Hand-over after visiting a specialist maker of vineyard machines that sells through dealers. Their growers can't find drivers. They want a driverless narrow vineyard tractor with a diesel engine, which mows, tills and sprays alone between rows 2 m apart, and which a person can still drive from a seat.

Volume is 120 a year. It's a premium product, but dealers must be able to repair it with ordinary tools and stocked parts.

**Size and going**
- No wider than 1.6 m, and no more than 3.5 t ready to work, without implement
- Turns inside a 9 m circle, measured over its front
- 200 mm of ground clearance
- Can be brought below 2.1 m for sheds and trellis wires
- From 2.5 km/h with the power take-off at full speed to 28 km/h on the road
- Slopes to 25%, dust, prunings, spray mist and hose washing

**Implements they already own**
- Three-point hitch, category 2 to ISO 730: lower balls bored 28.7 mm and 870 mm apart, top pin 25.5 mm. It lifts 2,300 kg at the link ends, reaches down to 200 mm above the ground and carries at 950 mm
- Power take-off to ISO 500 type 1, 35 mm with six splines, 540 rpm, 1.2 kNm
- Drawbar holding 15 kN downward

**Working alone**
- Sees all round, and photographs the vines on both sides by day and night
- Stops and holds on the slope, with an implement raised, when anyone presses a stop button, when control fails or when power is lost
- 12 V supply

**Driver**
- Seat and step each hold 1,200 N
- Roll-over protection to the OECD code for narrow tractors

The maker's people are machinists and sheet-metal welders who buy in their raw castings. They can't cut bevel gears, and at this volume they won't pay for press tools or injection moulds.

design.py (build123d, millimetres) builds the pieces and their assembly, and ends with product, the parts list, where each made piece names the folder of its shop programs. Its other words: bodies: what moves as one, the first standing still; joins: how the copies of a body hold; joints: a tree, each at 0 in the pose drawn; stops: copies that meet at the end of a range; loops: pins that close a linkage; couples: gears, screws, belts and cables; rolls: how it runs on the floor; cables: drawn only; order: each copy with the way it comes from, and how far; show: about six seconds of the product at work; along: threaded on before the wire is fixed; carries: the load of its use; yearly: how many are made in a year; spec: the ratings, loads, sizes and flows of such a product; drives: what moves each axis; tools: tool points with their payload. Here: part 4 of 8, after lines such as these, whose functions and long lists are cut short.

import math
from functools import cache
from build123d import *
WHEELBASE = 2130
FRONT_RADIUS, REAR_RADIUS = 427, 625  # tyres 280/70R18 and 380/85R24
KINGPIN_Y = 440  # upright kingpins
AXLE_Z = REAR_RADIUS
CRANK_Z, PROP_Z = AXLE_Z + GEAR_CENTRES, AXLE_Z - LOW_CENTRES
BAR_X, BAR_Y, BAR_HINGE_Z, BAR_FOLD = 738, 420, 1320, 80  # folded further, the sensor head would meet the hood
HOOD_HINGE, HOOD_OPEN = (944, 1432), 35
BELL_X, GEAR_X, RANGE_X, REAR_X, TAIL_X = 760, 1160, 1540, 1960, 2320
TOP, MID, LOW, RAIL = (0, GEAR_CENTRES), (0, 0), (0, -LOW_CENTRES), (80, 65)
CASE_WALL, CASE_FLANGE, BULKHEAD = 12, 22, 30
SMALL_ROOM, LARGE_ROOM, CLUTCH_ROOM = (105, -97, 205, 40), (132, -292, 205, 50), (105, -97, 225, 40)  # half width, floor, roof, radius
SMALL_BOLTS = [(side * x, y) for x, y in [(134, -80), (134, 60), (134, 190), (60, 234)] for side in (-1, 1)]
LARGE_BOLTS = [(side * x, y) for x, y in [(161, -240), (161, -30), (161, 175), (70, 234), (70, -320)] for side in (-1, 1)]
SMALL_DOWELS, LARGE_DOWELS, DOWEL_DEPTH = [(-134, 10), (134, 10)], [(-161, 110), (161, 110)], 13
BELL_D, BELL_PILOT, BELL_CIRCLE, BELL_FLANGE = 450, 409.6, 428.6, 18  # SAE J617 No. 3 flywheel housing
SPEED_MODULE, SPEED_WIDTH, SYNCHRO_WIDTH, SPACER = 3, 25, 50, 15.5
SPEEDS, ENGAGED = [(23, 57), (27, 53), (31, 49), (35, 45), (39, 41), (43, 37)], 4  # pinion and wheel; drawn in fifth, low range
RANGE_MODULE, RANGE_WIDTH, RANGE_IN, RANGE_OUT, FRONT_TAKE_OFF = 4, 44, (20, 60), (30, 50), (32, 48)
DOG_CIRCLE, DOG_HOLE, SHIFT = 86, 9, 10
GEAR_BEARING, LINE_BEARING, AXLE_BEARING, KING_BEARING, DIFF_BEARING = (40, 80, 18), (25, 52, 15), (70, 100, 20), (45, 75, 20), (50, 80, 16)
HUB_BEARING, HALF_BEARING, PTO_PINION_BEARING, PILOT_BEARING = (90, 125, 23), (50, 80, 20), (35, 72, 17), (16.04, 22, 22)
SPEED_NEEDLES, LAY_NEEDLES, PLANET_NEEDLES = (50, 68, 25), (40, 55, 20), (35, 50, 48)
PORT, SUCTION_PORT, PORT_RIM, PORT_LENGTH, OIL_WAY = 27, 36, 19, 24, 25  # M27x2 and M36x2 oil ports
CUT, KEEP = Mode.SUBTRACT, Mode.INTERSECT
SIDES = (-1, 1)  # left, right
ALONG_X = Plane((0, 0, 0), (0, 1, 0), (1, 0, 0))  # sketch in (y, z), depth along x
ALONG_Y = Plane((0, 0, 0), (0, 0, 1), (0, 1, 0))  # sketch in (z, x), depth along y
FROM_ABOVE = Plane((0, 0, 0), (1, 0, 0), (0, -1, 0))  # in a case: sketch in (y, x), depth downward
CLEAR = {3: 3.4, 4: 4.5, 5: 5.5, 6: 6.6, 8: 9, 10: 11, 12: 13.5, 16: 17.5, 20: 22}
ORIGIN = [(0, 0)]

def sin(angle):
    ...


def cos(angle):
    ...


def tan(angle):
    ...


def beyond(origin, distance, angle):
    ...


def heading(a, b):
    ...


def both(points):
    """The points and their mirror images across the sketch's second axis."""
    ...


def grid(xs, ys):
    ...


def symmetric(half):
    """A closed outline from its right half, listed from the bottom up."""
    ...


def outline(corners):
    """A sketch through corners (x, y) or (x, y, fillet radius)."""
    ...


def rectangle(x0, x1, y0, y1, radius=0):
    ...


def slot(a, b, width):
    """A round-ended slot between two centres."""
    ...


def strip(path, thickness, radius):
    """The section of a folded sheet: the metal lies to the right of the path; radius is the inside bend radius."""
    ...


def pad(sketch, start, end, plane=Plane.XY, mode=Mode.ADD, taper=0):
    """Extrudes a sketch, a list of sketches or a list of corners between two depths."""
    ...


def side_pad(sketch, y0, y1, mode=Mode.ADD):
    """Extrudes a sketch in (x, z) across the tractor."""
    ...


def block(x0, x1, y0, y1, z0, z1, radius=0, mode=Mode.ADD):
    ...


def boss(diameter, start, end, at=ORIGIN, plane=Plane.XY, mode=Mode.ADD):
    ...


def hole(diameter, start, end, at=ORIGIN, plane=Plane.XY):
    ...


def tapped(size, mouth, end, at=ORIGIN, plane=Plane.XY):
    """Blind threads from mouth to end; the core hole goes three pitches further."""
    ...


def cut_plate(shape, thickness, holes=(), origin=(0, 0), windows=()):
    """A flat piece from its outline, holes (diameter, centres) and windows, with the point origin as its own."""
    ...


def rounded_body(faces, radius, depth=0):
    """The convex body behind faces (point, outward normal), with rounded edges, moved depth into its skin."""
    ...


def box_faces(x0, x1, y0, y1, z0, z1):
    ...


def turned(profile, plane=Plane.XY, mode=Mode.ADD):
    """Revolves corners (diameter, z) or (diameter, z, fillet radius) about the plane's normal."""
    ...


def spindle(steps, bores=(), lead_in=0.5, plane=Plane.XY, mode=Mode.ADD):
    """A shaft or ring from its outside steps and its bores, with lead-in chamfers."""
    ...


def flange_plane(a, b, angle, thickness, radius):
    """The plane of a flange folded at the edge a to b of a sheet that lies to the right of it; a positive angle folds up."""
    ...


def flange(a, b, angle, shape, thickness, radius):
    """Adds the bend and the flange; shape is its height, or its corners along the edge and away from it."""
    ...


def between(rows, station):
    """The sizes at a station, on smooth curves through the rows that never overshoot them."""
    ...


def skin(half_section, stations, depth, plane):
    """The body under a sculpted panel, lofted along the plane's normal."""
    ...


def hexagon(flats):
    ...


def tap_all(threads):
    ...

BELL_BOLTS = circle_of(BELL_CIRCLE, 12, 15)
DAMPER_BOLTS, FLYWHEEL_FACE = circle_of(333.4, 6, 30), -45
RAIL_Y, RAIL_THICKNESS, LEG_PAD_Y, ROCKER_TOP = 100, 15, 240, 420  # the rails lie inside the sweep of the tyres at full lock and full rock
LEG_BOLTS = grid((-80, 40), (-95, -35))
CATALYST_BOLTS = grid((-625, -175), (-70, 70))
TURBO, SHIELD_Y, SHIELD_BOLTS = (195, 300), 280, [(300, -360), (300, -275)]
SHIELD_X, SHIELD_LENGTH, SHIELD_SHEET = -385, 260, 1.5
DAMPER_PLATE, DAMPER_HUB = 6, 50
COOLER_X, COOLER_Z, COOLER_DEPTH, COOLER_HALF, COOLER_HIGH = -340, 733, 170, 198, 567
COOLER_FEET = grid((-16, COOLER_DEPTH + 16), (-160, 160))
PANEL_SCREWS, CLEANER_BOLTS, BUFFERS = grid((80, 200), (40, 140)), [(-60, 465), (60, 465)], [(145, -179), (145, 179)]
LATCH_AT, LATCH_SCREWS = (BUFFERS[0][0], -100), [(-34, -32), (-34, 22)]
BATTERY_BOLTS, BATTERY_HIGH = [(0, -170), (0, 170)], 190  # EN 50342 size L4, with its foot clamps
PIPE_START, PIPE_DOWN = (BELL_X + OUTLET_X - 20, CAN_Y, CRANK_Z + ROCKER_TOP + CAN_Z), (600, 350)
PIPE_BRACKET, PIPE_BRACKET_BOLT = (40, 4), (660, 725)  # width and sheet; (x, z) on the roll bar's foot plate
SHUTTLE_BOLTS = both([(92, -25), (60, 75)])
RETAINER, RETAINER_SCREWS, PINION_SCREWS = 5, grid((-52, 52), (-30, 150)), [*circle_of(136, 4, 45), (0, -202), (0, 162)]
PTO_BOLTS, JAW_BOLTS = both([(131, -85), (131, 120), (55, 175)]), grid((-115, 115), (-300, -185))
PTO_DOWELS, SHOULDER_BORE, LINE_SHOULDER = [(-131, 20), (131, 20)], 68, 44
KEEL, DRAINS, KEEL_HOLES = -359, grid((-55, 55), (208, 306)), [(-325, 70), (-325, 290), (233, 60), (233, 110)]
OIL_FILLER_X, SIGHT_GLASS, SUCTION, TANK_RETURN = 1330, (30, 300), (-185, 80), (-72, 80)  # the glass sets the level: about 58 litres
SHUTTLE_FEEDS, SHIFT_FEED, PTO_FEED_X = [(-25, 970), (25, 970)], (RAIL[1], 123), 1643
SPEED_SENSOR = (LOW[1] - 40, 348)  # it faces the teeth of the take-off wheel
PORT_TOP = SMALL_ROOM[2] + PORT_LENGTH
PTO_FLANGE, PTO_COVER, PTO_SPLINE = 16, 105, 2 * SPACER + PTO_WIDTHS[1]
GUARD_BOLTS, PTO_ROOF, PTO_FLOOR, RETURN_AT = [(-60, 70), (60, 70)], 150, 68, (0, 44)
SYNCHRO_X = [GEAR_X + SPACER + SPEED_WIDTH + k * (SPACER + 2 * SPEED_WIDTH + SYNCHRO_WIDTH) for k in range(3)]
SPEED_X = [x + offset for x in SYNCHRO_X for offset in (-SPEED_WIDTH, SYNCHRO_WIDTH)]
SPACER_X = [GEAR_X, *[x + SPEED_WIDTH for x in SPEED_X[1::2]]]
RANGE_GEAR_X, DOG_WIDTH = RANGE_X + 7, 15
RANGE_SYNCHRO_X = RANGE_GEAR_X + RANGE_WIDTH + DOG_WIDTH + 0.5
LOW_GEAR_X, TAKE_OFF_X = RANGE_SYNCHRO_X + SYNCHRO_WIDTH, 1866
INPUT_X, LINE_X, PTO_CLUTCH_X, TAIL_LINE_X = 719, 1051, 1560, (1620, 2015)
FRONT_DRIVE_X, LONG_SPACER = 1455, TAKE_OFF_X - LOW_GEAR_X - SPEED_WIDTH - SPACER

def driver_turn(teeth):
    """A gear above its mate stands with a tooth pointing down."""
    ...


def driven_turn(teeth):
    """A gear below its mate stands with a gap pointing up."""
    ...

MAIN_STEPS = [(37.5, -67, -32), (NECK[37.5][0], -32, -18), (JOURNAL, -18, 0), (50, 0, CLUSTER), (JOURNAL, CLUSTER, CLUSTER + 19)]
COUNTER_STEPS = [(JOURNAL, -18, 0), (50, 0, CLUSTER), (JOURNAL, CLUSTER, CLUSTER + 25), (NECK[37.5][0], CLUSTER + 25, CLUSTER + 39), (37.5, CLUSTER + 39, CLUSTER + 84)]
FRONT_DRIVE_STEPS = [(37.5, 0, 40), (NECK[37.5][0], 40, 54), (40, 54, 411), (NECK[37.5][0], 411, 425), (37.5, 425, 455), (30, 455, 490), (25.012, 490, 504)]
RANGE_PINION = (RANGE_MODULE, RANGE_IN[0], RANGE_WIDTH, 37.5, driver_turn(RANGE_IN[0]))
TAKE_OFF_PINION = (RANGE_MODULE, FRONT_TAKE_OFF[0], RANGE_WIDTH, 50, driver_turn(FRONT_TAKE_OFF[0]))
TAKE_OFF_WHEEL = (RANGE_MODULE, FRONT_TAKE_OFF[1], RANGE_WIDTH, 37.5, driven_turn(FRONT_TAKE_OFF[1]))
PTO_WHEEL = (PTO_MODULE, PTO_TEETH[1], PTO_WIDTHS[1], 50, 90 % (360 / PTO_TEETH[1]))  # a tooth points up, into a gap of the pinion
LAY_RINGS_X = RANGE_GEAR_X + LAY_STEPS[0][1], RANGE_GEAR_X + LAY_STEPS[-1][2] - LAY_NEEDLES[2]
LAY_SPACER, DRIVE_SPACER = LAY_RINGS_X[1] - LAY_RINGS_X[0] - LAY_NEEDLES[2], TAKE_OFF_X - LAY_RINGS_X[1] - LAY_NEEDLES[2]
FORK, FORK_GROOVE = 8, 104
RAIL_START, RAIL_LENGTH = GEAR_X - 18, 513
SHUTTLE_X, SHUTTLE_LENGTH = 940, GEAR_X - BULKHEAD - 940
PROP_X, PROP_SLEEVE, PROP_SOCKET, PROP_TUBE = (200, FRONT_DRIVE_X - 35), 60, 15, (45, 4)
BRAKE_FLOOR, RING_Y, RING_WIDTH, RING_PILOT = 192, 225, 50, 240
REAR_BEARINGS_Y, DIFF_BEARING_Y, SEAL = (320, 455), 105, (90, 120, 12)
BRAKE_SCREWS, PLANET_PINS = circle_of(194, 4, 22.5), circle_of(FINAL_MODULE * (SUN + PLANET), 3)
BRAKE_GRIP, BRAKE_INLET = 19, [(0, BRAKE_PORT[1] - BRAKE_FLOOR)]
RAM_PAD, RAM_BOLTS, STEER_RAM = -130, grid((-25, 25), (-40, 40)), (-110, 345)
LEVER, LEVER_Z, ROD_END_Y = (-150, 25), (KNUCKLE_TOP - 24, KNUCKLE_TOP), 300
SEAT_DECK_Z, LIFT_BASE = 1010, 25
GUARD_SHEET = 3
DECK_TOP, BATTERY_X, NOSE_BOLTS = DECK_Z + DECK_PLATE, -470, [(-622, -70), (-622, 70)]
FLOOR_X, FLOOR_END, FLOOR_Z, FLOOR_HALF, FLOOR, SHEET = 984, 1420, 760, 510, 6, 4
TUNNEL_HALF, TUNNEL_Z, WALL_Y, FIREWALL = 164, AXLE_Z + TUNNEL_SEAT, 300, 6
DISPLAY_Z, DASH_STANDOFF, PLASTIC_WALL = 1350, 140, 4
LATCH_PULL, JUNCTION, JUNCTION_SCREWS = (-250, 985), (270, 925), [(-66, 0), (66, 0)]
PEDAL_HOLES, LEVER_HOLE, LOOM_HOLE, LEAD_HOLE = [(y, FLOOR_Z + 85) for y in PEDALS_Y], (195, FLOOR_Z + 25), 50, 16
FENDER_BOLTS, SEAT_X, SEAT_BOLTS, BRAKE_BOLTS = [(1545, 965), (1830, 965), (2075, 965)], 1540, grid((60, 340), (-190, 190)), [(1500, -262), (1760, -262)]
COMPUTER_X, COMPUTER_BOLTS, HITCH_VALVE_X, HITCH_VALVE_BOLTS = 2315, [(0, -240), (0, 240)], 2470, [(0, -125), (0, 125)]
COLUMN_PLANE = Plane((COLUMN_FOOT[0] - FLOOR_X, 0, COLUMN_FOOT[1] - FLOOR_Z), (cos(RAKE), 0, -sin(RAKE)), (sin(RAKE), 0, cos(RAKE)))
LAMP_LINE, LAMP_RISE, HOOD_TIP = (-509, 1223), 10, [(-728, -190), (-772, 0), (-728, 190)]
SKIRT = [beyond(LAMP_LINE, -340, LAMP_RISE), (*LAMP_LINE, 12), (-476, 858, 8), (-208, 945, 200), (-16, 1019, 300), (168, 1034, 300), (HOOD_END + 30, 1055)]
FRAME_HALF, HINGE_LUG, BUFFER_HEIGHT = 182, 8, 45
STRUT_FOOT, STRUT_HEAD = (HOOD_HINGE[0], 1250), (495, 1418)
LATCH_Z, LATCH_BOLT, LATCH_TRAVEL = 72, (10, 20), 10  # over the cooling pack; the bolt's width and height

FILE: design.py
@cache
def make_latch_bolt():
    """The hood frame pushes it aside by its bevel, and its spring shoots it into the keeper."""
    tip, low, top = -FRAME_HALF - 4 - LATCH_AT[1], LATCH_Z - LATCH_BOLT[1] / 2, LATCH_Z + LATCH_BOLT[1] / 2
    with BuildPart() as bolt:
        pad([(0, low), (0, top), (tip + 12, top), (tip, low + 2), (tip, low)], -LATCH_BOLT[0] / 2, LATCH_BOLT[0] / 2, ALONG_X)
    return bolt.part


@cache
def make_latch_pull():
    with BuildPart() as pull:
        turned([(0, -14), (10, -14), (10, 0), (8, 6), (8, 25), (34, 32, 4), (34, 44, 5), (0, 46)])
        pad(hexagon(17), 0, 6)
    return pull.part


@cache
def make_hinge_lug():
    root = FLOOR_X - FIREWALL - HOOD_HINGE[0]
    with BuildPart() as lug:
        cut_plate([(root, -52), (root, -6), (5, 16, 14), (-16, 16, 14), (-16, -14, 14)], HINGE_LUG, [(8, ORIGIN)])
    return lug.part


STRUT_LENGTH, STRUT_BARREL, STRUT_AXIS, HOOD_STRUT = math.dist(STRUT_FOOT, STRUT_HEAD), 270, [(0, 14)], (8, 19)  # the rod's and the barrel's diameter
STRUT_OPEN = beyond(HOOD_HINGE, math.dist(HOOD_HINGE, STRUT_HEAD), heading(HOOD_HINGE, STRUT_HEAD) - HOOD_OPEN)
STRUT_STROKE = math.dist(STRUT_FOOT, STRUT_OPEN) - STRUT_LENGTH


def strut_eye(x, way):
    pad(slot((x, 0), (x + way * 22, 0), 20), 0, 4)
    block(x + way * 16, x + way * 32, -7, 7, 0, 21)
    hole(10, 0, 4, [(x, 0)])


@cache
def make_strut_barrel(size):
    with BuildPart() as barrel:
        strut_eye(0, 1)
        boss(size[1], 30, STRUT_BARREL, STRUT_AXIS, ALONG_X)
        hole(size[1] - 2.9, 40, STRUT_BARREL - 20, STRUT_AXIS, ALONG_X)
        hole(size[0] + 0.1, 40, STRUT_BARREL, STRUT_AXIS, ALONG_X)
    return barrel.part


@cache
def make_strut_rod(size, length, stroke_left):
    piston = STRUT_BARREL - 20 - stroke_left
    with BuildPart() as rod:
        strut_eye(length, -1)
        boss(size[0], piston, length - 30, STRUT_AXIS, ALONG_X)
        boss(size[1] - 3, piston - 15, piston, STRUT_AXIS, ALONG_X)
    return rod.part


NOSE_X, NOSE_TOP, NOSE_FULLNESS, NOSE_BLOCK = -470, 510, 2.6, 45
NOSE_ROWS = [(-40, 196, 234), (99, 270, 268), (242, 321, 288), (412, 330, 295), (512, 308, 295), (610, 270, 295)]  # height over the deck, reach, half width
LAMP_NOTCH, LAMP_VIEW = [(185, 590), (140, 405, 25), (-112, 442, 25), (-178, 590)], Plane((0, 0, 0), (-1, -1, 0), (-1, 1, 0))
GRILLE_SLOTS, GRILLE_WIDTH = [((s * 14, z), (s * 170, z)) for s in SIDES for z in range(85, 385, 22)], 10


def nose_section(z):
    reach, half = between(NOSE_ROWS, z)
    power = 2 / NOSE_FULLNESS
    return [[*[(half * sin(a) ** power, (reach + 40) * cos(a) ** power - 40) for a in (0, 10, 23, 37, 51, 65, 78)], (half + 1, -30)]]


@cache
def nose_body(depth):
    """Drawn from the nose's rear edge at the deck's height."""
    return skin(nose_section, range(-30, 601, 45), depth, Plane((0, 0, 0), (0, 1, 0), (0, 0, 1)))


@cache
def make_nose():
    outside, inside = nose_body(0), nose_body(PLASTIC_WALL)
    with BuildPart(mode=Mode.PRIVATE) as notch:
        pad(LAMP_NOTCH, 200, 400, LAMP_VIEW)
    with BuildPart() as nose:
        add(outside)
        add(inside, mode=CUT)
        block(-400, 0, -400, 400, 2, NOSE_TOP, mode=KEEP)
        add([notch.part, notch.part.mirror(Plane.XZ)], mode=CUT)
        pad([slot(a, b, GRILLE_WIDTH) for a, b in GRILLE_SLOTS], -400, -150, ALONG_X, CUT)
    return nose.part


@cache
def make_right_headlamp():
    lens, room, lip = nose_body(0), nose_body(30), nose_body(PLASTIC_WALL + 0.15)
    start, end = ((x - NOSE_X, z - DECK_TOP - 8) for x, z in (SKIRT[0], beyond(LAMP_LINE, 60, LAMP_RISE)))
    with BuildPart() as rim:
        add(lip)
        pad([(198, 500), (155, 385, 25), (-125, 424, 25), (-165, 500)], 200, 400, LAMP_VIEW, KEEP)
    with BuildPart() as lamp:
        add(lens)
        pad([(x - math.copysign(1.5, x), z + 1.5, *r) for x, z, *r in LAMP_NOTCH], 200, 400, LAMP_VIEW, KEEP)
        add(rim.part)
        add(room, mode=CUT)
        side_pad([start, end, (end[0], 700), (start[0], 700)], -400, 400, CUT)
        for x, z, size, face in ((85, 466, 76, 322), (-12, 478, 62, 318)):  # reflectors
            turned([(0, face - 14), (0.6 * size, face - 11), (size, face), (size, 400), (0, 400)], Plane(LAMP_VIEW.location * Pos(x, z, 0)), CUT)
    return lamp.part


@cache
def make_left_headlamp():
    return mirror(make_right_headlamp(), Plane.XZ)


@cache
def make_nose_block():
    seat = nose_body(PLASTIC_WALL + 0.15)
    with BuildPart() as holder:
        add(seat)
        block(-300, -135, -155, 155, 0, NOSE_BLOCK, mode=KEEP)
        block(-180, -130, -125, 125, 12, NOSE_BLOCK, 12, CUT)
        hole(CLEAR[8], 0, 12, [(x - NOSE_X, y) for x, y in NOSE_BOLTS])
    return holder.part


# ---------------------------------------------------------------- roll bar
HOOP, HOOP_BEND, HOOP_TOP, HOOP_TAIL, LOCK_Z = (50, 50, 6), 150, 2572, 1175, 1210
POST, POST_FOOT, POST_TOP, FOOT_PLATE, OUTRIGGER_Z, CHEEK = (80, 60, 6), 520, 1165, 15, 725, 10
POST_IN, POST_OUT, BAR_HOLE, LOCK_PIN = BAR_Y - POST[1] / 2, BAR_Y + POST[1] / 2, 16.25, 16
SLEEVE_HOLE, SLEEVE_PLAY = 25, 1.5  # sleeves are welded through the hoop at its pins; the play at each end takes up the scatter of bending and welding
OUTRIGGER, TOOL_BOX, UREA_TANK = POST_IN - LEG_PAD_Y - FOOT_PLATE, (-200, 135, 100, 100), (-135, 165, 170, 200)
CHEEK_FACE, BAR_HOLES = POST_OUT + CHEEK, [(BAR_X, BAR_HINGE_Z), (BAR_X, LOCK_Z)]
BAR_STRUT, BAR_STRUT_FOOT, BAR_STRUT_HEAD, BAR_STRUT_Y = (10, 22), (675, 985), (690, 1450), POST_IN - CHEEK  # two give 290 Nm, the folded bar's weight
BAR_LUG = BAR_Y - HOOP[1] / 2 - BAR_STRUT_Y
STOP_TOP = BAR_HINGE_Z - HOOP[0] / 2 * tan(BAR_FOLD / 2)
STAY, STAY_FOOT, STAY_LENGTH, STAY_ANGLE = (40, 40, 3), (BAR_X, 850), 350, 110
POD_CENTRE, POD_TILT, POD_MOUNTS, ISOLATOR = (590, 1322), 5, grid((-55, 55), (-64, 64)), 20
STOP_BOX, STOP_SCREWS, LOCKER_Z, SCREW_PAD, PAD_SCREWS = (850, 1220), [(0, -78), (0, 78)], 640, 8, [(0, 0), (0, 50)]
CONTROL_BOX, CONTROL_SCREWS, CONTROL_Y, CONTROL_PLATE = (850, 918), [(0, -116), (0, 116)], 409, 6


@cache
def make_foot_plate():
    with BuildPart() as plate:
        cut_plate(rectangle(-122, 25, -108, 68, 12), FOOT_PLATE, [(CLEAR[16], [(x, z) for z, x in LEG_BOLTS]), (10, [(PIPE_BRACKET_BOLT[0] - BELL_X, PIPE_BRACKET_BOLT[1] - CRANK_Z)])])
    return plate.part


@cache
def make_screw_pad():
    """Welded on, so that the roll bar's tubes aren't drilled."""
    with BuildPart() as plate:
        cut_plate(rectangle(-12.5, 12.5, -15, PAD_SCREWS[1][1] + 15, 4), SCREW_PAD, [(6, PAD_SCREWS)])
    return plate.part


@cache
def make_inner_cheek():
    front, rear, (x, z) = BAR_X - POST[0] / 2, BAR_X + POST[0] / 2, BAR_STRUT_FOOT
    shape = [(x - 20, z - 20, 18), (rear, z - 20), (rear, 1355, 30), (front, 1355, 30), (front, z + 75, 40), (x - 20, z + 15, 18)]
    with BuildPart() as cheek:
        cut_plate(shape, CHEEK, [(BAR_HOLE, BAR_HOLES), (8, [BAR_STRUT_FOOT])], BAR_HOLES[0])
    return cheek.part


@cache
def make_bar_lug():
    """Drawn from the gas strut's screw."""
    with BuildPart() as lug:
        cut_plate([(-18, -18, 16), (BAR_X - BAR_STRUT_HEAD[0] + 10, -28, 4), (BAR_X - BAR_STRUT_HEAD[0] + 10, 28, 4), (-18, 18, 16)], BAR_LUG, [(8, ORIGIN)])
    return lug.part


@cache
def make_bar_sleeve():
    half = POST[1] / 2 - SLEEVE_PLAY
    with BuildPart() as sleeve:
        spindle([(SLEEVE_HOLE - 0.2, -half, half)], [(BAR_HOLE, -half, half)])
    return sleeve.part


@cache
def make_outer_cheek():
    front, rear, seat = BAR_X - POST[0] / 2, BAR_X + POST[0] / 2, beyond(STAY_FOOT, STAY_LENGTH, STAY_ANGLE)
    shape = [(front, 1050), (rear, 1050), (rear + 8, 1125, 15), (890, 1125, 12), (890, 1315, 12), (775, 1355, 40), (660, 1415, 20), (505, 1398, 20), (520, 1232, 20),
             beyond(seat, -30, STAY_ANGLE - 90), (*beyond(seat, 45, STAY_ANGLE - 90), 15), (front, 1150, 30)]
    mounts = [beyond(POD_CENTRE, math.hypot(*at), heading((0, 0), at) + POD_TILT) for at in POD_MOUNTS]
    with BuildPart() as cheek:
        cut_plate(shape, CHEEK, [(BAR_HOLE, BAR_HOLES), (8, mounts), (6, [(STOP_BOX[0], STOP_BOX[1] + z) for _, z in STOP_SCREWS])], BAR_HOLES[0])
    return cheek.part


@cache
def make_control_plate():
    root = BAR_X + POST[0] / 2 - CONTROL_BOX[0]
    with BuildPart() as plate:
        cut_plate([(root, -128), (72, -128, 10), (72, 128, 10), (root, 128)], CONTROL_PLATE, [(6, CONTROL_SCREWS)])
    return plate.part


@cache
def make_hoop():
    """Drawn from the middle of its hinge."""
    top, tail, (width, _, wall) = HOOP_TOP - BAR_HINGE_Z, HOOP_TAIL - BAR_HINGE_Z, HOOP
    with BuildPart() as hoop:
        with BuildLine() as path:
            FilletPolyline((0, -BAR_Y, tail), (0, -BAR_Y, top), (0, BAR_Y, top), (0, BAR_Y, tail), radius=HOOP_BEND)
        with BuildSketch(Plane((0, -BAR_Y, tail))):
            RectangleRounded(width, width, 2 * wall)
            RectangleRounded(width - 2 * wall, width - 2 * wall, wall, mode=CUT)
        sweep(path=path.line)
        hole(SLEEVE_HOLE, -POST_OUT, POST_OUT, [(z - BAR_HINGE_Z, 0) for _, z in BAR_HOLES], ALONG_Y)
    return hoop.part


BAR_GRIP = POST[1] + 2 * CHEEK


@cache
def make_lock_pin(grip):
    with BuildPart() as pin:
        spindle([(LOCK_PIN - 0.08, -grip - 14, 0), (26, 0, 12)], lead_in=1.5)
        boss(12, -28, 28, [(0, 12)], ALONG_X)
    return pin.part


@cache
def make_locker(start, end, depth, high):
    """A tool box or a urea tank, drawn from the lower bolt on the post."""
    body = rounded_body(box_faces(start, end, -20 - high, -20, 0, depth), 10)
    with BuildPart() as locker:
        add(body)
        block(start - 3, end + 3, -48, -42, 6, depth + 3, 2)
        block(-24, 24, -35, 66, 0, 5, 8)
        hole(CLEAR[6], 0, 5, PAD_SCREWS)
    return locker.part


BOTTLE_AT, BOTTLE_Z, BOTTLE_D, BOTTLE_SCREWS = (75, 22), 1375, 82, [(0, 55 + z) for _, z in PAD_SCREWS]
BAND_LUG = BOTTLE_AT[0] + BOTTLE_D / 2 + 11
BAND_SCREW = [(142, BAND_LUG)]
BAND_THREADS = [(6, BOTTLE_AT[1] + 1, BOTTLE_AT[1] + 8, BAND_SCREW, ALONG_Y)]


@cache
def make_bottle_bracket():
    half = HOOP[0] / 2
    with BuildPart() as bracket:
        block(half, half + 3, -15, 35, -3, 155)
        for low, high in ((-3, 25), (130, 155)):
            block(half, half + 12, 10, 35, low, high)
            boss(BOTTLE_D + 6, low, high, [BOTTLE_AT])
        block(BAND_LUG - 12, BAND_LUG + 8, BOTTLE_AT[1] - 8, BOTTLE_AT[1] + 8, 130, 155)
        hole(BOTTLE_D, 0, 160, [BOTTLE_AT])
        block(BOTTLE_AT[0], BAND_LUG + 8, BOTTLE_AT[1] - 1, BOTTLE_AT[1] + 1, 130, 155, mode=CUT)
        hole(CLEAR[6], BOTTLE_AT[1] - 8, BOTTLE_AT[1], BAND_SCREW, ALONG_Y)
        tap_all(BAND_THREADS)
        hole(CLEAR[6], half, half + 3, BOTTLE_SCREWS, ALONG_X)
    return bracket.part


@cache
def make_extinguisher():
    with BuildPart() as bottle:
        turned([(0, 0), (BOTTLE_D, 0, 8), (BOTTLE_D, 215, 30), (26, 232), (26, 262), (0, 262)])
        side_pad([(-14, 258), (48, 250), (50, 256), (-14, 274)], -8, 8)
    return bottle.part

# ---------------------------------------------------------------- sensor head, drawn from the middle of its underside
HEAD_Z, HEAD_HIGH, HEAD_SHEET, LID = 2528, 93, 2, 3
HEAD_DEEP, HEAD_HALF, FACE_ANGLE, END_ANGLE, HOOP_NOTCH = 124, 372, 70, 76, 27
HEAD_POST = 16
HEAD_POSTS = [((HOOP[0] + HEAD_POST) / 2, side * 170) for side in SIDES]
FACE_EDGE = ((HEAD_DEEP, HEAD_HALF), (HEAD_DEEP, -HEAD_HALF))
END_EDGES = [((HEAD_DEEP, -HEAD_HALF), (HOOP_NOTCH, -HEAD_HALF)), ((HOOP_NOTCH, HEAD_HALF), (HEAD_DEEP, HEAD_HALF))]
FACE = flange_plane(*FACE_EDGE, FACE_ANGLE, HEAD_SHEET, HEAD_SHEET).location
CAMERAS = [*[FACE * Pos(HEAD_HALF + side * 322, 50) for side in SIDES],
           *[flange_plane(*edge, END_ANGLE, HEAD_SHEET, HEAD_SHEET).location * Pos(at, 50) for edge, at in zip(END_EDGES, (48, HEAD_DEEP - HOOP_NOTCH - 48))]]
LAMP_BARS = [FACE * Pos(HEAD_HALF + side * 185, 52) for side in SIDES]
CAMERA_WINDOW, LAMP_WINDOW = (40, 26), (140, 24)
LOWER_LIDAR, UPPER_LIDAR, LIDAR_SCREWS, HUB_AT, HUB_SCREWS = (75, 0), (-55, 0), [(0, -24), (0, 24)], (66, 135), [(0, -55), (0, 55)]
DOMES, WHIP, HEAD_CABLE = [(-55, -300), (-55, 300)], (-10, 60), (66, -290)


def window_screws(window):
    return [(side * (window[0] / 2 + 8), 0) for side in SIDES]


@cache
def make_head_half():
    """A rain shroud that drains at the hoop's notches; every unit and plug in it is sealed on its own."""
    seam, notch = 0.25, HEAD_HALF - 47
    face, end = ((HEAD_HIGH - 0.2 - HEAD_SHEET * (2 - cos(a))) / sin(a) for a in (FACE_ANGLE, END_ANGLE))
    spread, reach, length = end * cos(END_ANGLE) + 1, face * cos(FACE_ANGLE) + 1, HEAD_DEEP - HOOP_NOTCH
    cheek = [(0, 0), (length, 0), (length + reach, end), (seam - HOOP_NOTCH, end), (seam - HOOP_NOTCH, 32), (0, 32, 4)]
    bottom = [(seam, -notch), (HOOP_NOTCH, -notch, 4), (HOOP_NOTCH, -HEAD_HALF), (HEAD_DEEP, -HEAD_HALF), (HEAD_DEEP, HEAD_HALF), (HOOP_NOTCH, HEAD_HALF), (HOOP_NOTCH, notch, 4), (seam, notch)]
    holes = [(CLEAR[6], HEAD_POSTS), (CLEAR[5], [(LOWER_LIDAR[0], y) for _, y in LIDAR_SCREWS]), (CLEAR[4], [(HUB_AT[0], HUB_AT[1] + y) for _, y in HUB_SCREWS]),
             (12, [LOWER_LIDAR]), (LEAD_HOLE, [HEAD_CABLE])]
    with BuildPart() as half:
        cut_plate(bottom, HEAD_SHEET, holes)
        flange(*FACE_EDGE, FACE_ANGLE, [(0, 0), (2 * HEAD_HALF, 0), (2 * HEAD_HALF + spread, face), (-spread, face)], HEAD_SHEET, HEAD_SHEET)
        flange(*END_EDGES[0], END_ANGLE, [(length - x, *rest) for x, *rest in cheek], HEAD_SHEET, HEAD_SHEET)
        flange(*END_EDGES[1], END_ANGLE, cheek, HEAD_SHEET, HEAD_SHEET)
        for places, (wide, high) in ((CAMERAS, CAMERA_WINDOW), (LAMP_BARS, LAMP_WINDOW)):
            for place in places:
                pad(rectangle(-wide / 2, wide / 2, -high / 2, high / 2, 3), 0, HEAD_SHEET, Plane(place), CUT)
                hole(CLEAR[3], 0, HEAD_SHEET, window_screws((wide, high)), Plane(place))
    return half.part


def window_threads(window):
    return [(3, HEAD_SHEET, HEAD_SHEET + 8, window_screws(window), Plane.XY)]


@cache
def make_window_unit(window):
    """A camera or a lamp bar: its glass stands in the window."""
    wide, high = window[0] / 2, window[1] / 2
    with BuildPart() as unit:
        block(0.4 - wide, wide - 0.4, 0.4 - high, high - 0.4, -1, HEAD_SHEET, 3)
        block(-wide - 13, wide + 13, -high - 3, high + 3, HEAD_SHEET, 24, 4)
        tap_all(window_threads(window))
    return unit.part


@cache
def make_head_post():
    with BuildPart() as post:
        block(-HEAD_POST / 2, HEAD_POST / 2, -HEAD_POST / 2, HEAD_POST / 2, HEAD_SHEET, HEAD_HIGH)
        tapped(6, HEAD_SHEET, HEAD_SHEET + 14)
        tapped(6, HEAD_HIGH, HEAD_HIGH - 14)
    return post.part


@cache
def make_head_lid():
    holes = [(CLEAR[6], both(HEAD_POSTS)), (CLEAR[5], [(x, y + dy) for x, y in (UPPER_LIDAR, *DOMES) for _, dy in LIDAR_SCREWS] + [WHIP]), (12, [UPPER_LIDAR, *DOMES])]
    with BuildPart() as lid:
        cut_plate(rectangle(-164, 164, -402, 402, 8), LID, holes)
    return lid.part


LIDAR_THREADS, WHIP_THREADS, HUB_THREADS = [(5, 0, 10, LIDAR_SCREWS, Plane.XY)], [(5, 0, 10, ORIGIN, Plane.XY)], [(4, 0, 10, HUB_SCREWS, Plane.XY)]


@cache
def make_lidar():
    with BuildPart() as lidar:
        spindle([(76, 0, 22), (70, 22, 58), (76, 58, 72)], lead_in=2)
        tap_all(LIDAR_THREADS)
    return lidar.part


@cache
def make_dome():
    with BuildPart() as dome:
        turned([(0, 0), (110, 0), (110, 5), (190, 5), (190, 12), (110, 36, 120), (0, 36)])
        tap_all(LIDAR_THREADS)
    return dome.part


@cache
def make_whip():
    with BuildPart() as whip:
        spindle([(20, 0, 25), (9, 25, 90), (4, 90, 290)], lead_in=1)
        tap_all(WHIP_THREADS)
    return whip.part


@cache
def make_camera_hub():
    with BuildPart() as hub:
        block(-22, 22, -65, 65, 0, 24, 4)
        tap_all(HUB_THREADS)
    return hub.part


# ---------------------------------------------------------------- crop camera pods, drawn from the back plate with z outward
POD_CORNERS, POD_DEPTH, POD_SHEET, POD_PLATE, POD_GLASS = [(165, 48), (100, 105)], 207, 2, 6, 3
LENSES, LAMP_RING, MAST_AT, MAST_SEAT, POD_HOLE, POD_CABLES = [(-57, 0), (57, 0)], 68, 32, 10, 20, both([(140, 0)])
FLASH_LAMPS = [(0, -LAMP_RING), (0, LAMP_RING), *both([beyond(LENSES[1], LAMP_RING, a) for a in range(-90, 91, 36)])]
POD_SCREWS = [(x, side * y) for x, y in both([(155, 42), (94, 95)]) for side in SIDES]
POD_VENTS, POD_FILTER, POD_GASKET = range(45, 165, 9), (80, 140, 3), (1.5, 1.25)  # the gaskets' thickness free and squeezed
(SLANT_X, SLANT_Y), STATUS_AT, STATUS_WINDOW = ((a + b) / 2 for a, b in zip(*POD_CORNERS)), 75, (30, 64)
CAMERA_LUGS, BOARD, FLASH_Z, FLASH_SCREWS = [(0, -64), (0, 64)], 1.6, 192, grid((-22, 22), (-40, 40))


def octagon(inset, radius=0):
    (a, b), (c, d) = POD_CORNERS
    slant = heading((0, 0), (a - c, d - b))
    half = [(a - inset, b - inset * tan(45 - slant / 2), radius), (c - inset * tan(slant / 2), d - inset, radius)]
    return symmetric([*[(x, -y, r) for x, y, r in half[::-1]], *half])


def pod_slant(way):
    """On the outside of the roof's slope toward +x or -x, at the status panel's window."""
    out = Vector(way * (POD_CORNERS[1][1] - POD_CORNERS[0][1]), POD_CORNERS[0][0] - POD_CORNERS[1][0])
    return Plane((way * SLANT_X, SLANT_Y, STATUS_AT), Vector(0, 0, 1).cross(out), out)


@cache
def make_pod_half(front=0):
    """The lower half, whose hole drains it, or the roof with the status panel's window on its front slope."""
    (a, b), (c, d) = POD_CORNERS
    with BuildPart() as half:
        pad(strip([(-a, 0), (-a, b), (-c, d), (c, d), (a, b), (a, 0)], POD_SHEET, POD_SHEET), 0, POD_DEPTH)
        hole(CLEAR[8 if front else 3], -d, POD_SHEET - d, [(0, MAST_AT)], FROM_ABOVE)
        pad([slot((9, z), (33, z), 5) for z in POD_VENTS], -a, a, ALONG_X, CUT)
        if front:
            pad(rectangle(-STATUS_WINDOW[0] / 2, STATUS_WINDOW[0] / 2, -STATUS_WINDOW[1] / 2, STATUS_WINDOW[1] / 2, 4), -POD_SHEET, 0, pod_slant(front), CUT)
    return half.part


@cache
def make_status_panel():
    wide, high = (size / 2 for size in STATUS_WINDOW)
    with BuildPart() as panel:
        block(0.3 - wide, wide - 0.3, 0.3 - high, high - 0.3, -12, 0, 4)
        block(-wide - 7, wide + 7, -high - 7, high + 50, 0, 2, 6)
        block(-wide, wide, -high, high, 1, 2, 4, CUT)
        spindle([(36, 2, 16)], lead_in=2, plane=Plane((0, high + 26, 0)))  # capped service socket
    return panel.part


@cache
def make_vent_filter():
    wide, long, thick = POD_FILTER
    with BuildPart() as mat:
        block(-wide / 2, wide / 2, -long / 2, long / 2, 0, thick, 5)
    return mat.part


@cache
def make_pod_gasket():
    with BuildPart() as gasket:
        cut_plate(octagon(0, 4), POD_GASKET[0], [(CLEAR[4], POD_SCREWS)], windows=[outline(octagon(19, 8))])
    return gasket.part


@cache
def make_pod_back():
    with BuildPart() as back:
        cut_plate(octagon(POD_SHEET + 0.1, 2), POD_PLATE, [(CLEAR[8], POD_MOUNTS), (6, CAMERA_LUGS), (POD_HOLE, POD_CABLES)])
    return back.part


@cache
def make_pod_frame():
    with BuildPart() as frame:
        cut_plate(octagon(POD_SHEET + 0.1, 2), POD_PLATE, [(4, POD_SCREWS)], windows=[outline(octagon(19, 8))])
    return frame.part


@cache
def make_pod_face():
    with BuildPart() as face:
        cut_plate(octagon(0, 4), POD_SHEET, [(CLEAR[4], POD_SCREWS), (62, LENSES), (19, FLASH_LAMPS)])
    return face.part


@cache
def make_pod_glass():
    with BuildPart() as glass:
        cut_plate(octagon(0, 4), POD_GLASS, [(CLEAR[4], POD_SCREWS)])
    return glass.part


@cache
def make_pod_bezel():
    with BuildPart() as bezel:
        cut_plate(octagon(0, 4), LID, [(CLEAR[4], POD_SCREWS)], windows=[slot(*LENSES, 2 * LAMP_RING + 36)])
    return bezel.part


STEREO_THREADS = [(3, FLASH_Z, FLASH_Z - 8, FLASH_SCREWS, Plane.XY)]


@cache
def make_stereo_camera():
    with BuildPart() as camera:
        block(-110, 110, -46, 46, POD_PLATE, FLASH_Z - 12, 8)
        block(-16, 16, -76, 76, POD_PLATE, POD_PLATE + 6, 6)
        boss(7, FLASH_Z - 12, FLASH_Z, FLASH_SCREWS)
        for x, y in LENSES:
            turned([(0, FLASH_Z - 12), (60, FLASH_Z - 12), (60, POD_DEPTH + 1), (50, POD_DEPTH + 1), (36, POD_DEPTH - 8), (0, POD_DEPTH - 4)], Plane((x, y, 0)))
        hole(CLEAR[6], POD_PLATE, POD_PLATE + 6, CAMERA_LUGS)
        tap_all(STEREO_THREADS)
    return camera.part


FLASH_RADIUS, LENS_HOLE, FLASH_PLUG = 80, 63, (28, 62)


@cache
def make_flash_board():
    """Conformally coated against spray mist."""
    with BuildPart() as board:
        cut_plate(slot(*LENSES, 2 * FLASH_RADIUS), BOARD, [(LENS_HOLE, LENSES), (3.2, FLASH_SCREWS)])
    return board.part


MAST_D, MAST_LENGTH = 18, 300


@cache
def make_mast_seat():
    """Under the pod's roof: it carries the mast's moment to the back plate."""
    with BuildPart() as seat:
        cut_plate([(-25, POD_PLATE), (25, POD_PLATE), (25, MAST_AT + 22, 15), (-25, MAST_AT + 22, 15)], MAST_SEAT, [(CLEAR[8], [(0, MAST_AT)])])
    return seat.part


@cache
def make_mast():
    with BuildPart() as mast:
        boss(MAST_D, 0, MAST_LENGTH)
        tapped(8, 0, 17)
        tapped(8, MAST_LENGTH, MAST_LENGTH - 16)
    return mast.part


@cache
def make_antenna():
    with BuildPart() as antenna:
        spindle([(8, -14, 0), (20, 0, 40)], lead_in=1)
        block(-27, 27, -25, 25, 38, 92, 6)
    return antenna.part


# ---------------------------------------------------------------- electrics and valves
ENCLOSURE, ENCLOSURE_WALL, CONTROL_BOARD, BOARD_Z = (70, 104, 62), 3, (55, 80), 12
LID_SCREWS, BOARD_SCREWS = grid((-63, 63), (-97, 97)), grid((-50, 50), (-75, 75))
ENCLOSURE_GLANDS = grid((-46, -22, 22, 46), (24, 48))
SUPPLY_PLUG, RAIL_PLUG, LEFT_STOP_PLUG, RIGHT_STOP_PLUG, BUS_PLUG, SENSOR_PLUG, SPEED_PLUG = (-38, -68), (28, -68), (-36, 68), (-20, 68), (-4, 68), (20, 68), (20, 52)
ENCLOSURE_THREADS = [(4, ENCLOSURE[2], ENCLOSURE[2] - 12, LID_SCREWS, Plane.XY), (3, BOARD_Z, BOARD_Z - 8, BOARD_SCREWS, Plane.XY)]


def lugged_box(half_x, half_y, high, screws, radius=6):
    block(-half_x, half_x, -half_y, half_y, 0, high, radius)
    pad(slot(*screws, 20), 0, 4)


@cache
def make_enclosure():
    x, y, high = ENCLOSURE
    with BuildPart() as box:
        lugged_box(x, y, high, CONTROL_SCREWS)
        block(ENCLOSURE_WALL - x, x - ENCLOSURE_WALL, ENCLOSURE_WALL - y, y - ENCLOSURE_WALL, 4, high, 4, CUT)
        boss(11, 4, high, LID_SCREWS)
        boss(7, 4, BOARD_Z, BOARD_SCREWS)
        hole(CLEAR[6], 0, 4, CONTROL_SCREWS)
        boss(20, y, y + 10, ENCLOSURE_GLANDS, Plane.XZ)
        hole(13, y - 5, y + 10, ENCLOSURE_GLANDS, Plane.XZ)
        tap_all(ENCLOSURE_THREADS)
    return box.part


@cache
def make_enclosure_lid():
    with BuildPart() as lid:
        cut_plate(rectangle(-ENCLOSURE[0], ENCLOSURE[0], -ENCLOSURE[1], ENCLOSURE[1], 6), 4, [(CLEAR[4], LID_SCREWS)])
    return lid.part


@cache
def make_safety_board():
    with BuildPart() as board:
        cut_plate(rectangle(-CONTROL_BOARD[0], CONTROL_BOARD[0], -CONTROL_BOARD[1], CONTROL_BOARD[1], 3), BOARD, [(3.2, BOARD_SCREWS)])
    return board.part


@cache
def make_fuse_box():
    with BuildPart() as box:
        lugged_box(*ENCLOSURE, CONTROL_SCREWS)
        block(-62, 62, -96, 96, ENCLOSURE[2], ENCLOSURE[2] + 10, 8)
        hole(CLEAR[6], 0, 4, CONTROL_SCREWS)
    return box.part


@cache
def make_stop_box():
    with BuildPart() as box:
        lugged_box(38, 66, 58, STOP_SCREWS)
        hole(22, 40, 58, [(0, 10)])
        hole(CLEAR[6], 0, 4, STOP_SCREWS)
    return box.part


@cache
def make_stop_button():
    with BuildPart() as button:
        turned([(0, 40), (22, 40), (22, 72), (42, 72), (42, 82, 5), (0, 86)])
    return button.part


@cache
def make_computer():
    with BuildPart() as computer:
        block(-50, 50, -222, 222, 0, 230, 14)
        pad(slot(*COMPUTER_BOLTS, 30), 0, 6)
        pad([rectangle(36, 52, y - 5, y + 5) for y in range(-190, 191, 20)], 20, 230, mode=CUT)  # fins
        hole(CLEAR[8], 0, 6, COMPUTER_BOLTS)
    return computer.part


@cache
def make_hitch_valve():
    with BuildPart() as valve:
        block(-45, 45, -105, 105, 0, 105, 5)
        pad(slot(*HITCH_VALVE_BOLTS, 30), 0, 6)
        boss(40, 105, 165, [(0, -70), (0, 0), (0, 70)])  # solenoids
        boss(34, 45, 105, grid((-70, 0, 70), (28, 76)), ALONG_X)  # ISO 7241-A half inch couplers
        hole(20, 85, 105, grid((-70, 0, 70), (28, 76)), ALONG_X)
        hole(CLEAR[8], 0, 6, HITCH_VALVE_BOLTS)
    return valve.part


FOOT_THREADS = [(8, 0, 14, ORIGIN, Plane.XY)]


@cache
def make_beacon():
    with BuildPart() as beacon:
        turned([(0, 0), (40, 0), (40, 55), (130, 65), (130, 85), (122, 85), (116, 200, 18), (0, 200)])
        tap_all(FOOT_THREADS)
    return beacon.part


@cache
def make_marker():
    with BuildPart() as marker:
        pad(rectangle(-52, 52, -20, 20, 10), 0, 45, taper=5)
        tap_all(FOOT_THREADS)
    return marker.part


VALVE_THREADS = [(8, 0, 16, [(-50, 0), (50, 0)], Plane.XY)]


@cache
def make_valve_block():
    with BuildPart() as valves:
        block(-75, 75, -45, 45, 0, 80, 4)
        boss(28, 45, 100, [(x, 40) for x in range(-60, 61, 30)], Plane.XZ)  # steering, forward, reverse, PTO and front drive solenoids
        tap_all(VALVE_THREADS)
    return valves.part


@cache
def make_junction():
    with BuildPart() as box:
        lugged_box(54, 26, 34, JUNCTION_SCREWS)
        hole(CLEAR[6], 0, 4, JUNCTION_SCREWS)
    return box.part


ACTUATOR_THREADS = [(8, 0, -16, [(x - BRAKE_BOLTS[0][0], 0) for x, _ in BRAKE_BOLTS], Plane.XY)]


@cache
def make_brake_actuator():
    with BuildPart() as actuator:  # its spring pulls both brakes' cams by cable: parking and emergency brake need no oil or current
        block(-20, 280, -18, 45, -22, 0, 6)
        spindle([(50, -10, 70), (90, 70, 230), (44, 230, 300)], lead_in=3, plane=Plane(Pos(0, 27, -62) * ALONG_X.location))
        tap_all(ACTUATOR_THREADS)
    return actuator.part


# ---------------------------------------------------------------- where the copies stand; the left one comes first
def along_x(x, y=0, z=AXLE_Z, way=1):
    """z along the tractor, y up."""
    return Plane((x, y, z), (0, way, 0), (way, 0, 0)).location


def along_y(x, y, z, way):
    """z across the tractor, y up."""
    return Plane((x, y, z), (-way, 0, 0), (0, way, 0)).location


def side_view(at, y, angle=0):
    """A sketch in (x, z) with its depth toward the left."""
    return Plane((at[0], y, at[1]), (cos(angle), 0, sin(angle)), (0, -1, 0)).location


def plates(at, inner, thickness, angle=0, sides=SIDES):
    return [side_view(at, side * inner + thickness * (side > 0), angle) for side in sides]


def on_line(line, *xs, turn=0):
    return [along_x(x, line[0], AXLE_Z + line[1]) * Rot(0, 0, turn) for x in xs]


def seats(places, level, at=ORIGIN, plane=Plane.XY, way=1):
    """Places at these points of each piece, with z along or against the plane's normal."""
    return [place * plane.location * Pos(x, y, level) * Rot(0 if way > 0 else 180, 0, 0) for place in places for x, y in at]


def stacked(places, *levels):
    return [place * Pos(0, 0, level) for place in places for level in levels]


def clips(pins, grip):
    return stacked(pins, -grip - 1.25)


AT = {}
REAR_SIDES = [along_y(WHEELBASE, 0, AXLE_Z, side) for side in SIDES]
KINGPINS = [Pos(0, side * KINGPIN_Y, FRONT_RADIUS) * Rot(0, 0, 90 - 90 * side) for side in SIDES]
STUBS, HALF_SHAFTS = [king * along_y(0, 0, 0, 1) for king in KINGPINS], [along_y(0, 0, PROP_Z, side) for side in SIDES]
SLEEVE_X = [x + SYNCHRO_WIDTH / 2 - SHIFT * (k == ENGAGED // 2) for k, x in enumerate(SYNCHRO_X)] + [RANGE_SYNCHRO_X + SYNCHRO_WIDTH / 2 + SHIFT]
REAR_BEARING_X, FRONT_BEARING_X = RANGE_X - GEAR_BEARING[2], GEAR_X - GEAR_BEARING[2]
INNER_JOINTS, OUTER_JOINTS = [(STEER_RAM[0], side * ROD_END_Y) for side in SIDES], [(LEVER[0], side * (KINGPIN_Y + LEVER[1])) for side in SIDES]
HEAD, PLATFORM = Pos(BAR_X, 0, HEAD_Z), Pos(FLOOR_X, 0, FLOOR_Z)
COLUMN, DECK_TOP_Z = PLATFORM * COLUMN_PLANE.location, SEAT_DECK_Z + SHEET
PODS = [Pos(POD_CENTRE[0], side * (CHEEK_FACE + ISOLATOR), POD_CENTRE[1]) * Rot(0, -POD_TILT, 0) * along_y(0, 0, 0, side) for side in SIDES]
CONTROL_BOXES = [along_y(CONTROL_BOX[0], side * CONTROL_Y, CONTROL_BOX[1], side) for side in SIDES]

# engine and its surroundings
AT["Engine"] = [Pos(BELL_X, 0, CRANK_Z)]
AT["Crankshaft"] = AT["Engine"]
AT["Damper"] = on_line(TOP, BELL_X + FLYWHEEL_FACE)
AT["Damper bolt"] = seats(AT["Damper"], DAMPER_PLATE, DAMPER_BOLTS)
AT["Cooling pack"] = [Pos(COOLER_X, 0, COOLER_Z)]
AT["Cooler bolt"] = seats(AT["Cooling pack"], 6, COOLER_FEET)
AT["Air cleaner"] = [AT["Cooling pack"][0] * Pos(0, 0, CLEANER_BOLTS[0][1])]
AT["Cleaner bolt"] = seats(AT["Cooling pack"], -6, CLEANER_BOLTS, ALONG_X, -1)
AT["Battery"] = [Pos(BATTERY_X, 0, DECK_TOP)]
AT["Battery bolt"] = seats(AT["Battery"], 10, BATTERY_BOLTS)
AT["Catalyst"] = [Pos(BELL_X, 0, CRANK_Z + ROCKER_TOP)]
AT["Catalyst bolt"] = seats(AT["Catalyst"], 8, CATALYST_BOLTS)
AT["Tail pipe"] = [Pos(PIPE_START)]
AT["Pipe bracket"] = [Pos(PIPE_BRACKET_BOLT[0], LEG_PAD_Y + FOOT_PLATE, PIPE_BRACKET_BOLT[1])]
AT["Pipe bolt"] = seats(AT["Pipe bracket"], -PIPE_BRACKET[1], plane=FROM_ABOVE, way=-1)
AT["Heat shield"] = [along_x(BELL_X + SHIELD_X, SHIELD_Y, CRANK_Z + TURBO[1])]
AT["Shield bolt"] = seats(AT["Engine"], SHIELD_Y + SHIELD_SHEET, SHIELD_BOLTS, ALONG_Y)

# cases
AT["Clutch housing"] = on_line(MID, BELL_X)
AT["Bell bolt"] = seats(on_line(TOP, BELL_X), BELL_FLANGE, BELL_BOLTS)
AT["Gear case"] = on_line(MID, GEAR_X)
AT["Gear case bolt"] = seats(AT["Gear case"], CASE_FLANGE, SMALL_BOLTS)
AT["Range case"] = on_line(MID, RANGE_X)
AT["Range case bolt"] = seats(AT["Range case"], CASE_FLANGE, LARGE_BOLTS)
AT["Rear case"] = on_line(MID, REAR_X)
AT["Rear case bolt"] = seats(AT["Rear case"], -BULKHEAD, LARGE_BOLTS, way=-1)
AT["Drain plug"] = seats(AT["Rear case"], CASE_WALL - LARGE_ROOM[1], DRAINS, FROM_ABOVE)
AT["Oil cap"] = seats(AT["Gear case"], -PORT_TOP, [(0, OIL_FILLER_X - GEAR_X)], FROM_ABOVE, -1)
AT["Sight glass"] = seats(AT["Gear case"], -SMALL_ROOM[0] - PORT_LENGTH, [SIGHT_GLASS], ALONG_X, -1)
AT["End cap"] = on_line(MID, GEAR_X - BULKHEAD + 1)
AT["Dowel"] = seats(AT["Gear case"], -12, SMALL_DOWELS) + seats(AT["Range case"] + AT["Rear case"], -12, LARGE_DOWELS) + seats(on_line(MID, TAIL_X), -12, PTO_DOWELS)
AT["PTO cover"] = on_line(MID, TAIL_X)
AT["PTO cover bolt"] = seats(AT["PTO cover"], PTO_FLANGE, PTO_BOLTS)
AT["Oil elbow"] = [along_y(RANGE_X + TANK_RETURN[1], -LARGE_ROOM[0] - PORT_LENGTH, AXLE_Z + TANK_RETURN[0], -1) * Rot(0, 0, 180)] + [seats(AT["PTO cover"], -PTO_ROOF - PORT_LENGTH, [RETURN_AT], FROM_ABOVE, -1)[0] * Rot(0, 0, 180)]
AT["Suction filter"] = [along_y(RANGE_X + SUCTION[1], LARGE_ROOM[0] + PORT_LENGTH, AXLE_Z + SUCTION[0], 1)]
AT["Speed sensor"] = [along_y(RANGE_X + SPEED_SENSOR[1], -LARGE_ROOM[0] - PORT_LENGTH, AXLE_Z + SPEED_SENSOR[0], -1)]
AT["Retainer"] = AT["Range case"]
AT["Pinion retainer"] = AT["Rear case"]
AT["Retainer bolt"] = seats(AT["Retainer"], RETAINER, RETAINER_SCREWS) + seats(AT["Pinion retainer"], RETAINER, PINION_SCREWS)

# gearbox
AT["Input shaft"] = on_line(TOP, INPUT_X)
AT["Shuttle case"] = on_line(TOP, SHUTTLE_X)
AT["Shuttle input"] = AT["Shuttle case"]
AT["Shuttle output"] = on_line(TOP, GEAR_X + MAIN_STEPS[0][1])
AT["Shuttle bolt"] = seats(AT["Shuttle case"], SHUTTLE_LENGTH - 12, SHUTTLE_BOLTS, way=-1)
AT["Main shaft"] = on_line(TOP, GEAR_X)
AT["Countershaft"] = on_line(MID, GEAR_X)
AT["Pilot bearing"] = on_line(MID, GEAR_X + COUNTER_STEPS[-1][2] - PILOT_BEARING[2])
AT["Main bearing"] = AT["Main bearing ring"] = on_line(TOP, FRONT_BEARING_X, REAR_BEARING_X)
AT["Counter bearing"] = AT["Counter bearing ring"] = on_line(MID, FRONT_BEARING_X, REAR_BEARING_X)
for speed, (x, (pinion, wheel)) in enumerate(zip(SPEED_X, SPEEDS), 1):
    AT[f"Speed {speed} pinion"] = on_line(TOP, x, turn=driver_turn(pinion))
    AT[f"Speed {speed} wheel"] = on_line(MID, x + 0.2, turn=driven_turn(wheel))
AT["Speed bearing"] = AT["Speed bearing ring"] = on_line(MID, *SPEED_X, LOW_GEAR_X)
AT["Spacer"] = on_line(TOP, *SPACER_X) + on_line(MID, TAIL_X, TAIL_X + PTO_SPLINE - SPACER, SPACER_X[-1])
AT["Thrust collar"] = on_line(MID, *SPACER_X[:-1], LOW_GEAR_X + SPEED_WIDTH)
AT["Pinion spacer"] = on_line(TOP, *SYNCHRO_X)
AT["Synchro hub"] = on_line(MID, *SYNCHRO_X, RANGE_SYNCHRO_X)
AT["Synchro sleeve"] = on_line(MID, *SLEEVE_X)
AT["Shift rail"] = on_line(RAIL, RAIL_START)
AT["Shift valve"] = [along_y(GEAR_X + SHIFT_FEED[1], SMALL_ROOM[0] + PORT_LENGTH, AXLE_Z + SHIFT_FEED[0], 1)]
AT["Shift piston"] = on_line(RAIL, *SLEEVE_X)
AT["Shift fork"] = on_line(MID, *[x - FORK / 2 for x in SLEEVE_X], turn=heading(MID, RAIL))
AT["Range pinion"] = on_line(MID, RANGE_GEAR_X, turn=RANGE_PINION[-1])
AT["Dog plate"] = on_line(MID, RANGE_GEAR_X + RANGE_WIDTH)
AT["Lay pinion"] = on_line(LOW, RANGE_GEAR_X, turn=driven_turn(RANGE_OUT[0]))
AT["Lay wheel"] = on_line(LOW, RANGE_GEAR_X, turn=driven_turn(RANGE_IN[1]))
AT["Lay circlip"] = on_line(LOW, RANGE_GEAR_X - 2.55)
AT["Lay bearing"] = AT["Lay bearing ring"] = on_line(LOW, *LAY_RINGS_X)
AT["Lay spacer"] = on_line(LOW, LAY_RINGS_X[0] + LAY_NEEDLES[2])
AT["Drive spacer"] = on_line(LOW, TAKE_OFF_X - DRIVE_SPACER)
AT["Low gear"] = on_line(MID, LOW_GEAR_X + 0.2, turn=driver_turn(RANGE_OUT[1]))
AT["Long spacer"] = on_line(MID, TAKE_OFF_X - LONG_SPACER)
AT["Take-off pinion"] = on_line(MID, TAKE_OFF_X, turn=TAKE_OFF_PINION[-1])
AT["Take-off wheel"] = on_line(LOW, TAKE_OFF_X, turn=TAKE_OFF_WHEEL[-1])
AT["Front drive shaft"] = on_line(LOW, FRONT_DRIVE_X)
AT["Tail collar"] = AT["Front drive shaft"]
AT["Drive bearing"] = AT["Drive bearing ring"] = on_line(LOW, REAR_BEARING_X)
AT["Drive tail bearing"] = AT["Drive tail bearing ring"] = on_line(LOW, FRONT_DRIVE_X + FRONT_DRIVE_STEPS[-1][1])
AT["Shaft seal"] = on_line(LOW, RANGE_X - BULKHEAD + 1) + on_line(MID, TAIL_X + PTO_COVER - 8)
AT["Front drive clutch"] = AT["Front drive shaft"]
AT["Drive collar"] = AT["Front drive shaft"]
AT["Prop sleeve"] = [along_x(PROP_X[0], z=PROP_Z), along_x(PROP_X[1], z=PROP_Z, way=-1) * Rot(0, 0, 180)]
AT["Prop tube"] = on_line(LOW, PROP_X[0] + PROP_SLEEVE - PROP_SOCKET)

# power take-off
AT["PTO line"] = on_line(TOP, LINE_X)
AT["PTO clutch"] = on_line(TOP, PTO_CLUTCH_X)
AT["PTO collar"] = AT["PTO clutch"]
AT["Feed pipe"] = [Pos(PTO_FEED_X, 0, AXLE_Z + PORT_TOP)]
AT["PTO tail line"] = on_line(TOP, TAIL_LINE_X[0])
AT["PTO pinion shaft"] = on_line(TOP, TAIL_LINE_X[1])
AT["Tip bearing"] = AT["Tip bearing ring"] = on_line(TOP, TAIL_X + PTO_FLOOR)
AT["Line coupling"] = on_line(TOP, TAIL_LINE_X[1] - 39)
AT["Line bearing"] = AT["Line bearing ring"] = on_line(TOP, REAR_X - LINE_BEARING[2])
AT["PTO pinion bearing"] = AT["PTO pinion bearing ring"] = on_line(TOP, TAIL_X - PTO_PINION_BEARING[2])
AT["PTO shaft"] = on_line(MID, TAIL_X)
AT["PTO wheel"] = on_line(MID, TAIL_X + SPACER, turn=PTO_WHEEL[-1])
AT["PTO bearing"] = AT["PTO bearing ring"] = on_line(MID, TAIL_X - GEAR_BEARING[2], TAIL_X + PTO_SPLINE)
AT["PTO guard"] = on_line(MID, TAIL_X + PTO_COVER)
AT["PTO guard bolt"] = seats(AT["PTO guard"], GUARD_SHEET, GUARD_BOLTS)

# rear axle
AT["Rear pinion"] = on_line(MID, WHEELBASE)
AT["Rear differential"] = REAR_SIDES[:1]  # the crown wheel lies on the right, so that the engine, which turns clockwise from the front, drives forward
AT["Pinion bearing"] = AT["Pinion bearing ring"] = on_line(MID, REAR_X - 2 * AXLE_BEARING[2], REAR_X - AXLE_BEARING[2])
AT["Pinion circlip"] = on_line(MID, REAR_X + 0.05)
AT["Differential bearing"] = AT["Differential bearing ring"] = stacked(REAR_SIDES, DIFF_BEARING_Y)
AT["Brake housing"] = REAR_SIDES
AT["Brake"] = stacked(REAR_SIDES, BRAKE_FLOOR)
AT["Brake discs"] = AT["Brake"]
AT["Brake screw"] = seats(AT["Brake"], BRAKE_GRIP, BRAKE_SCREWS)
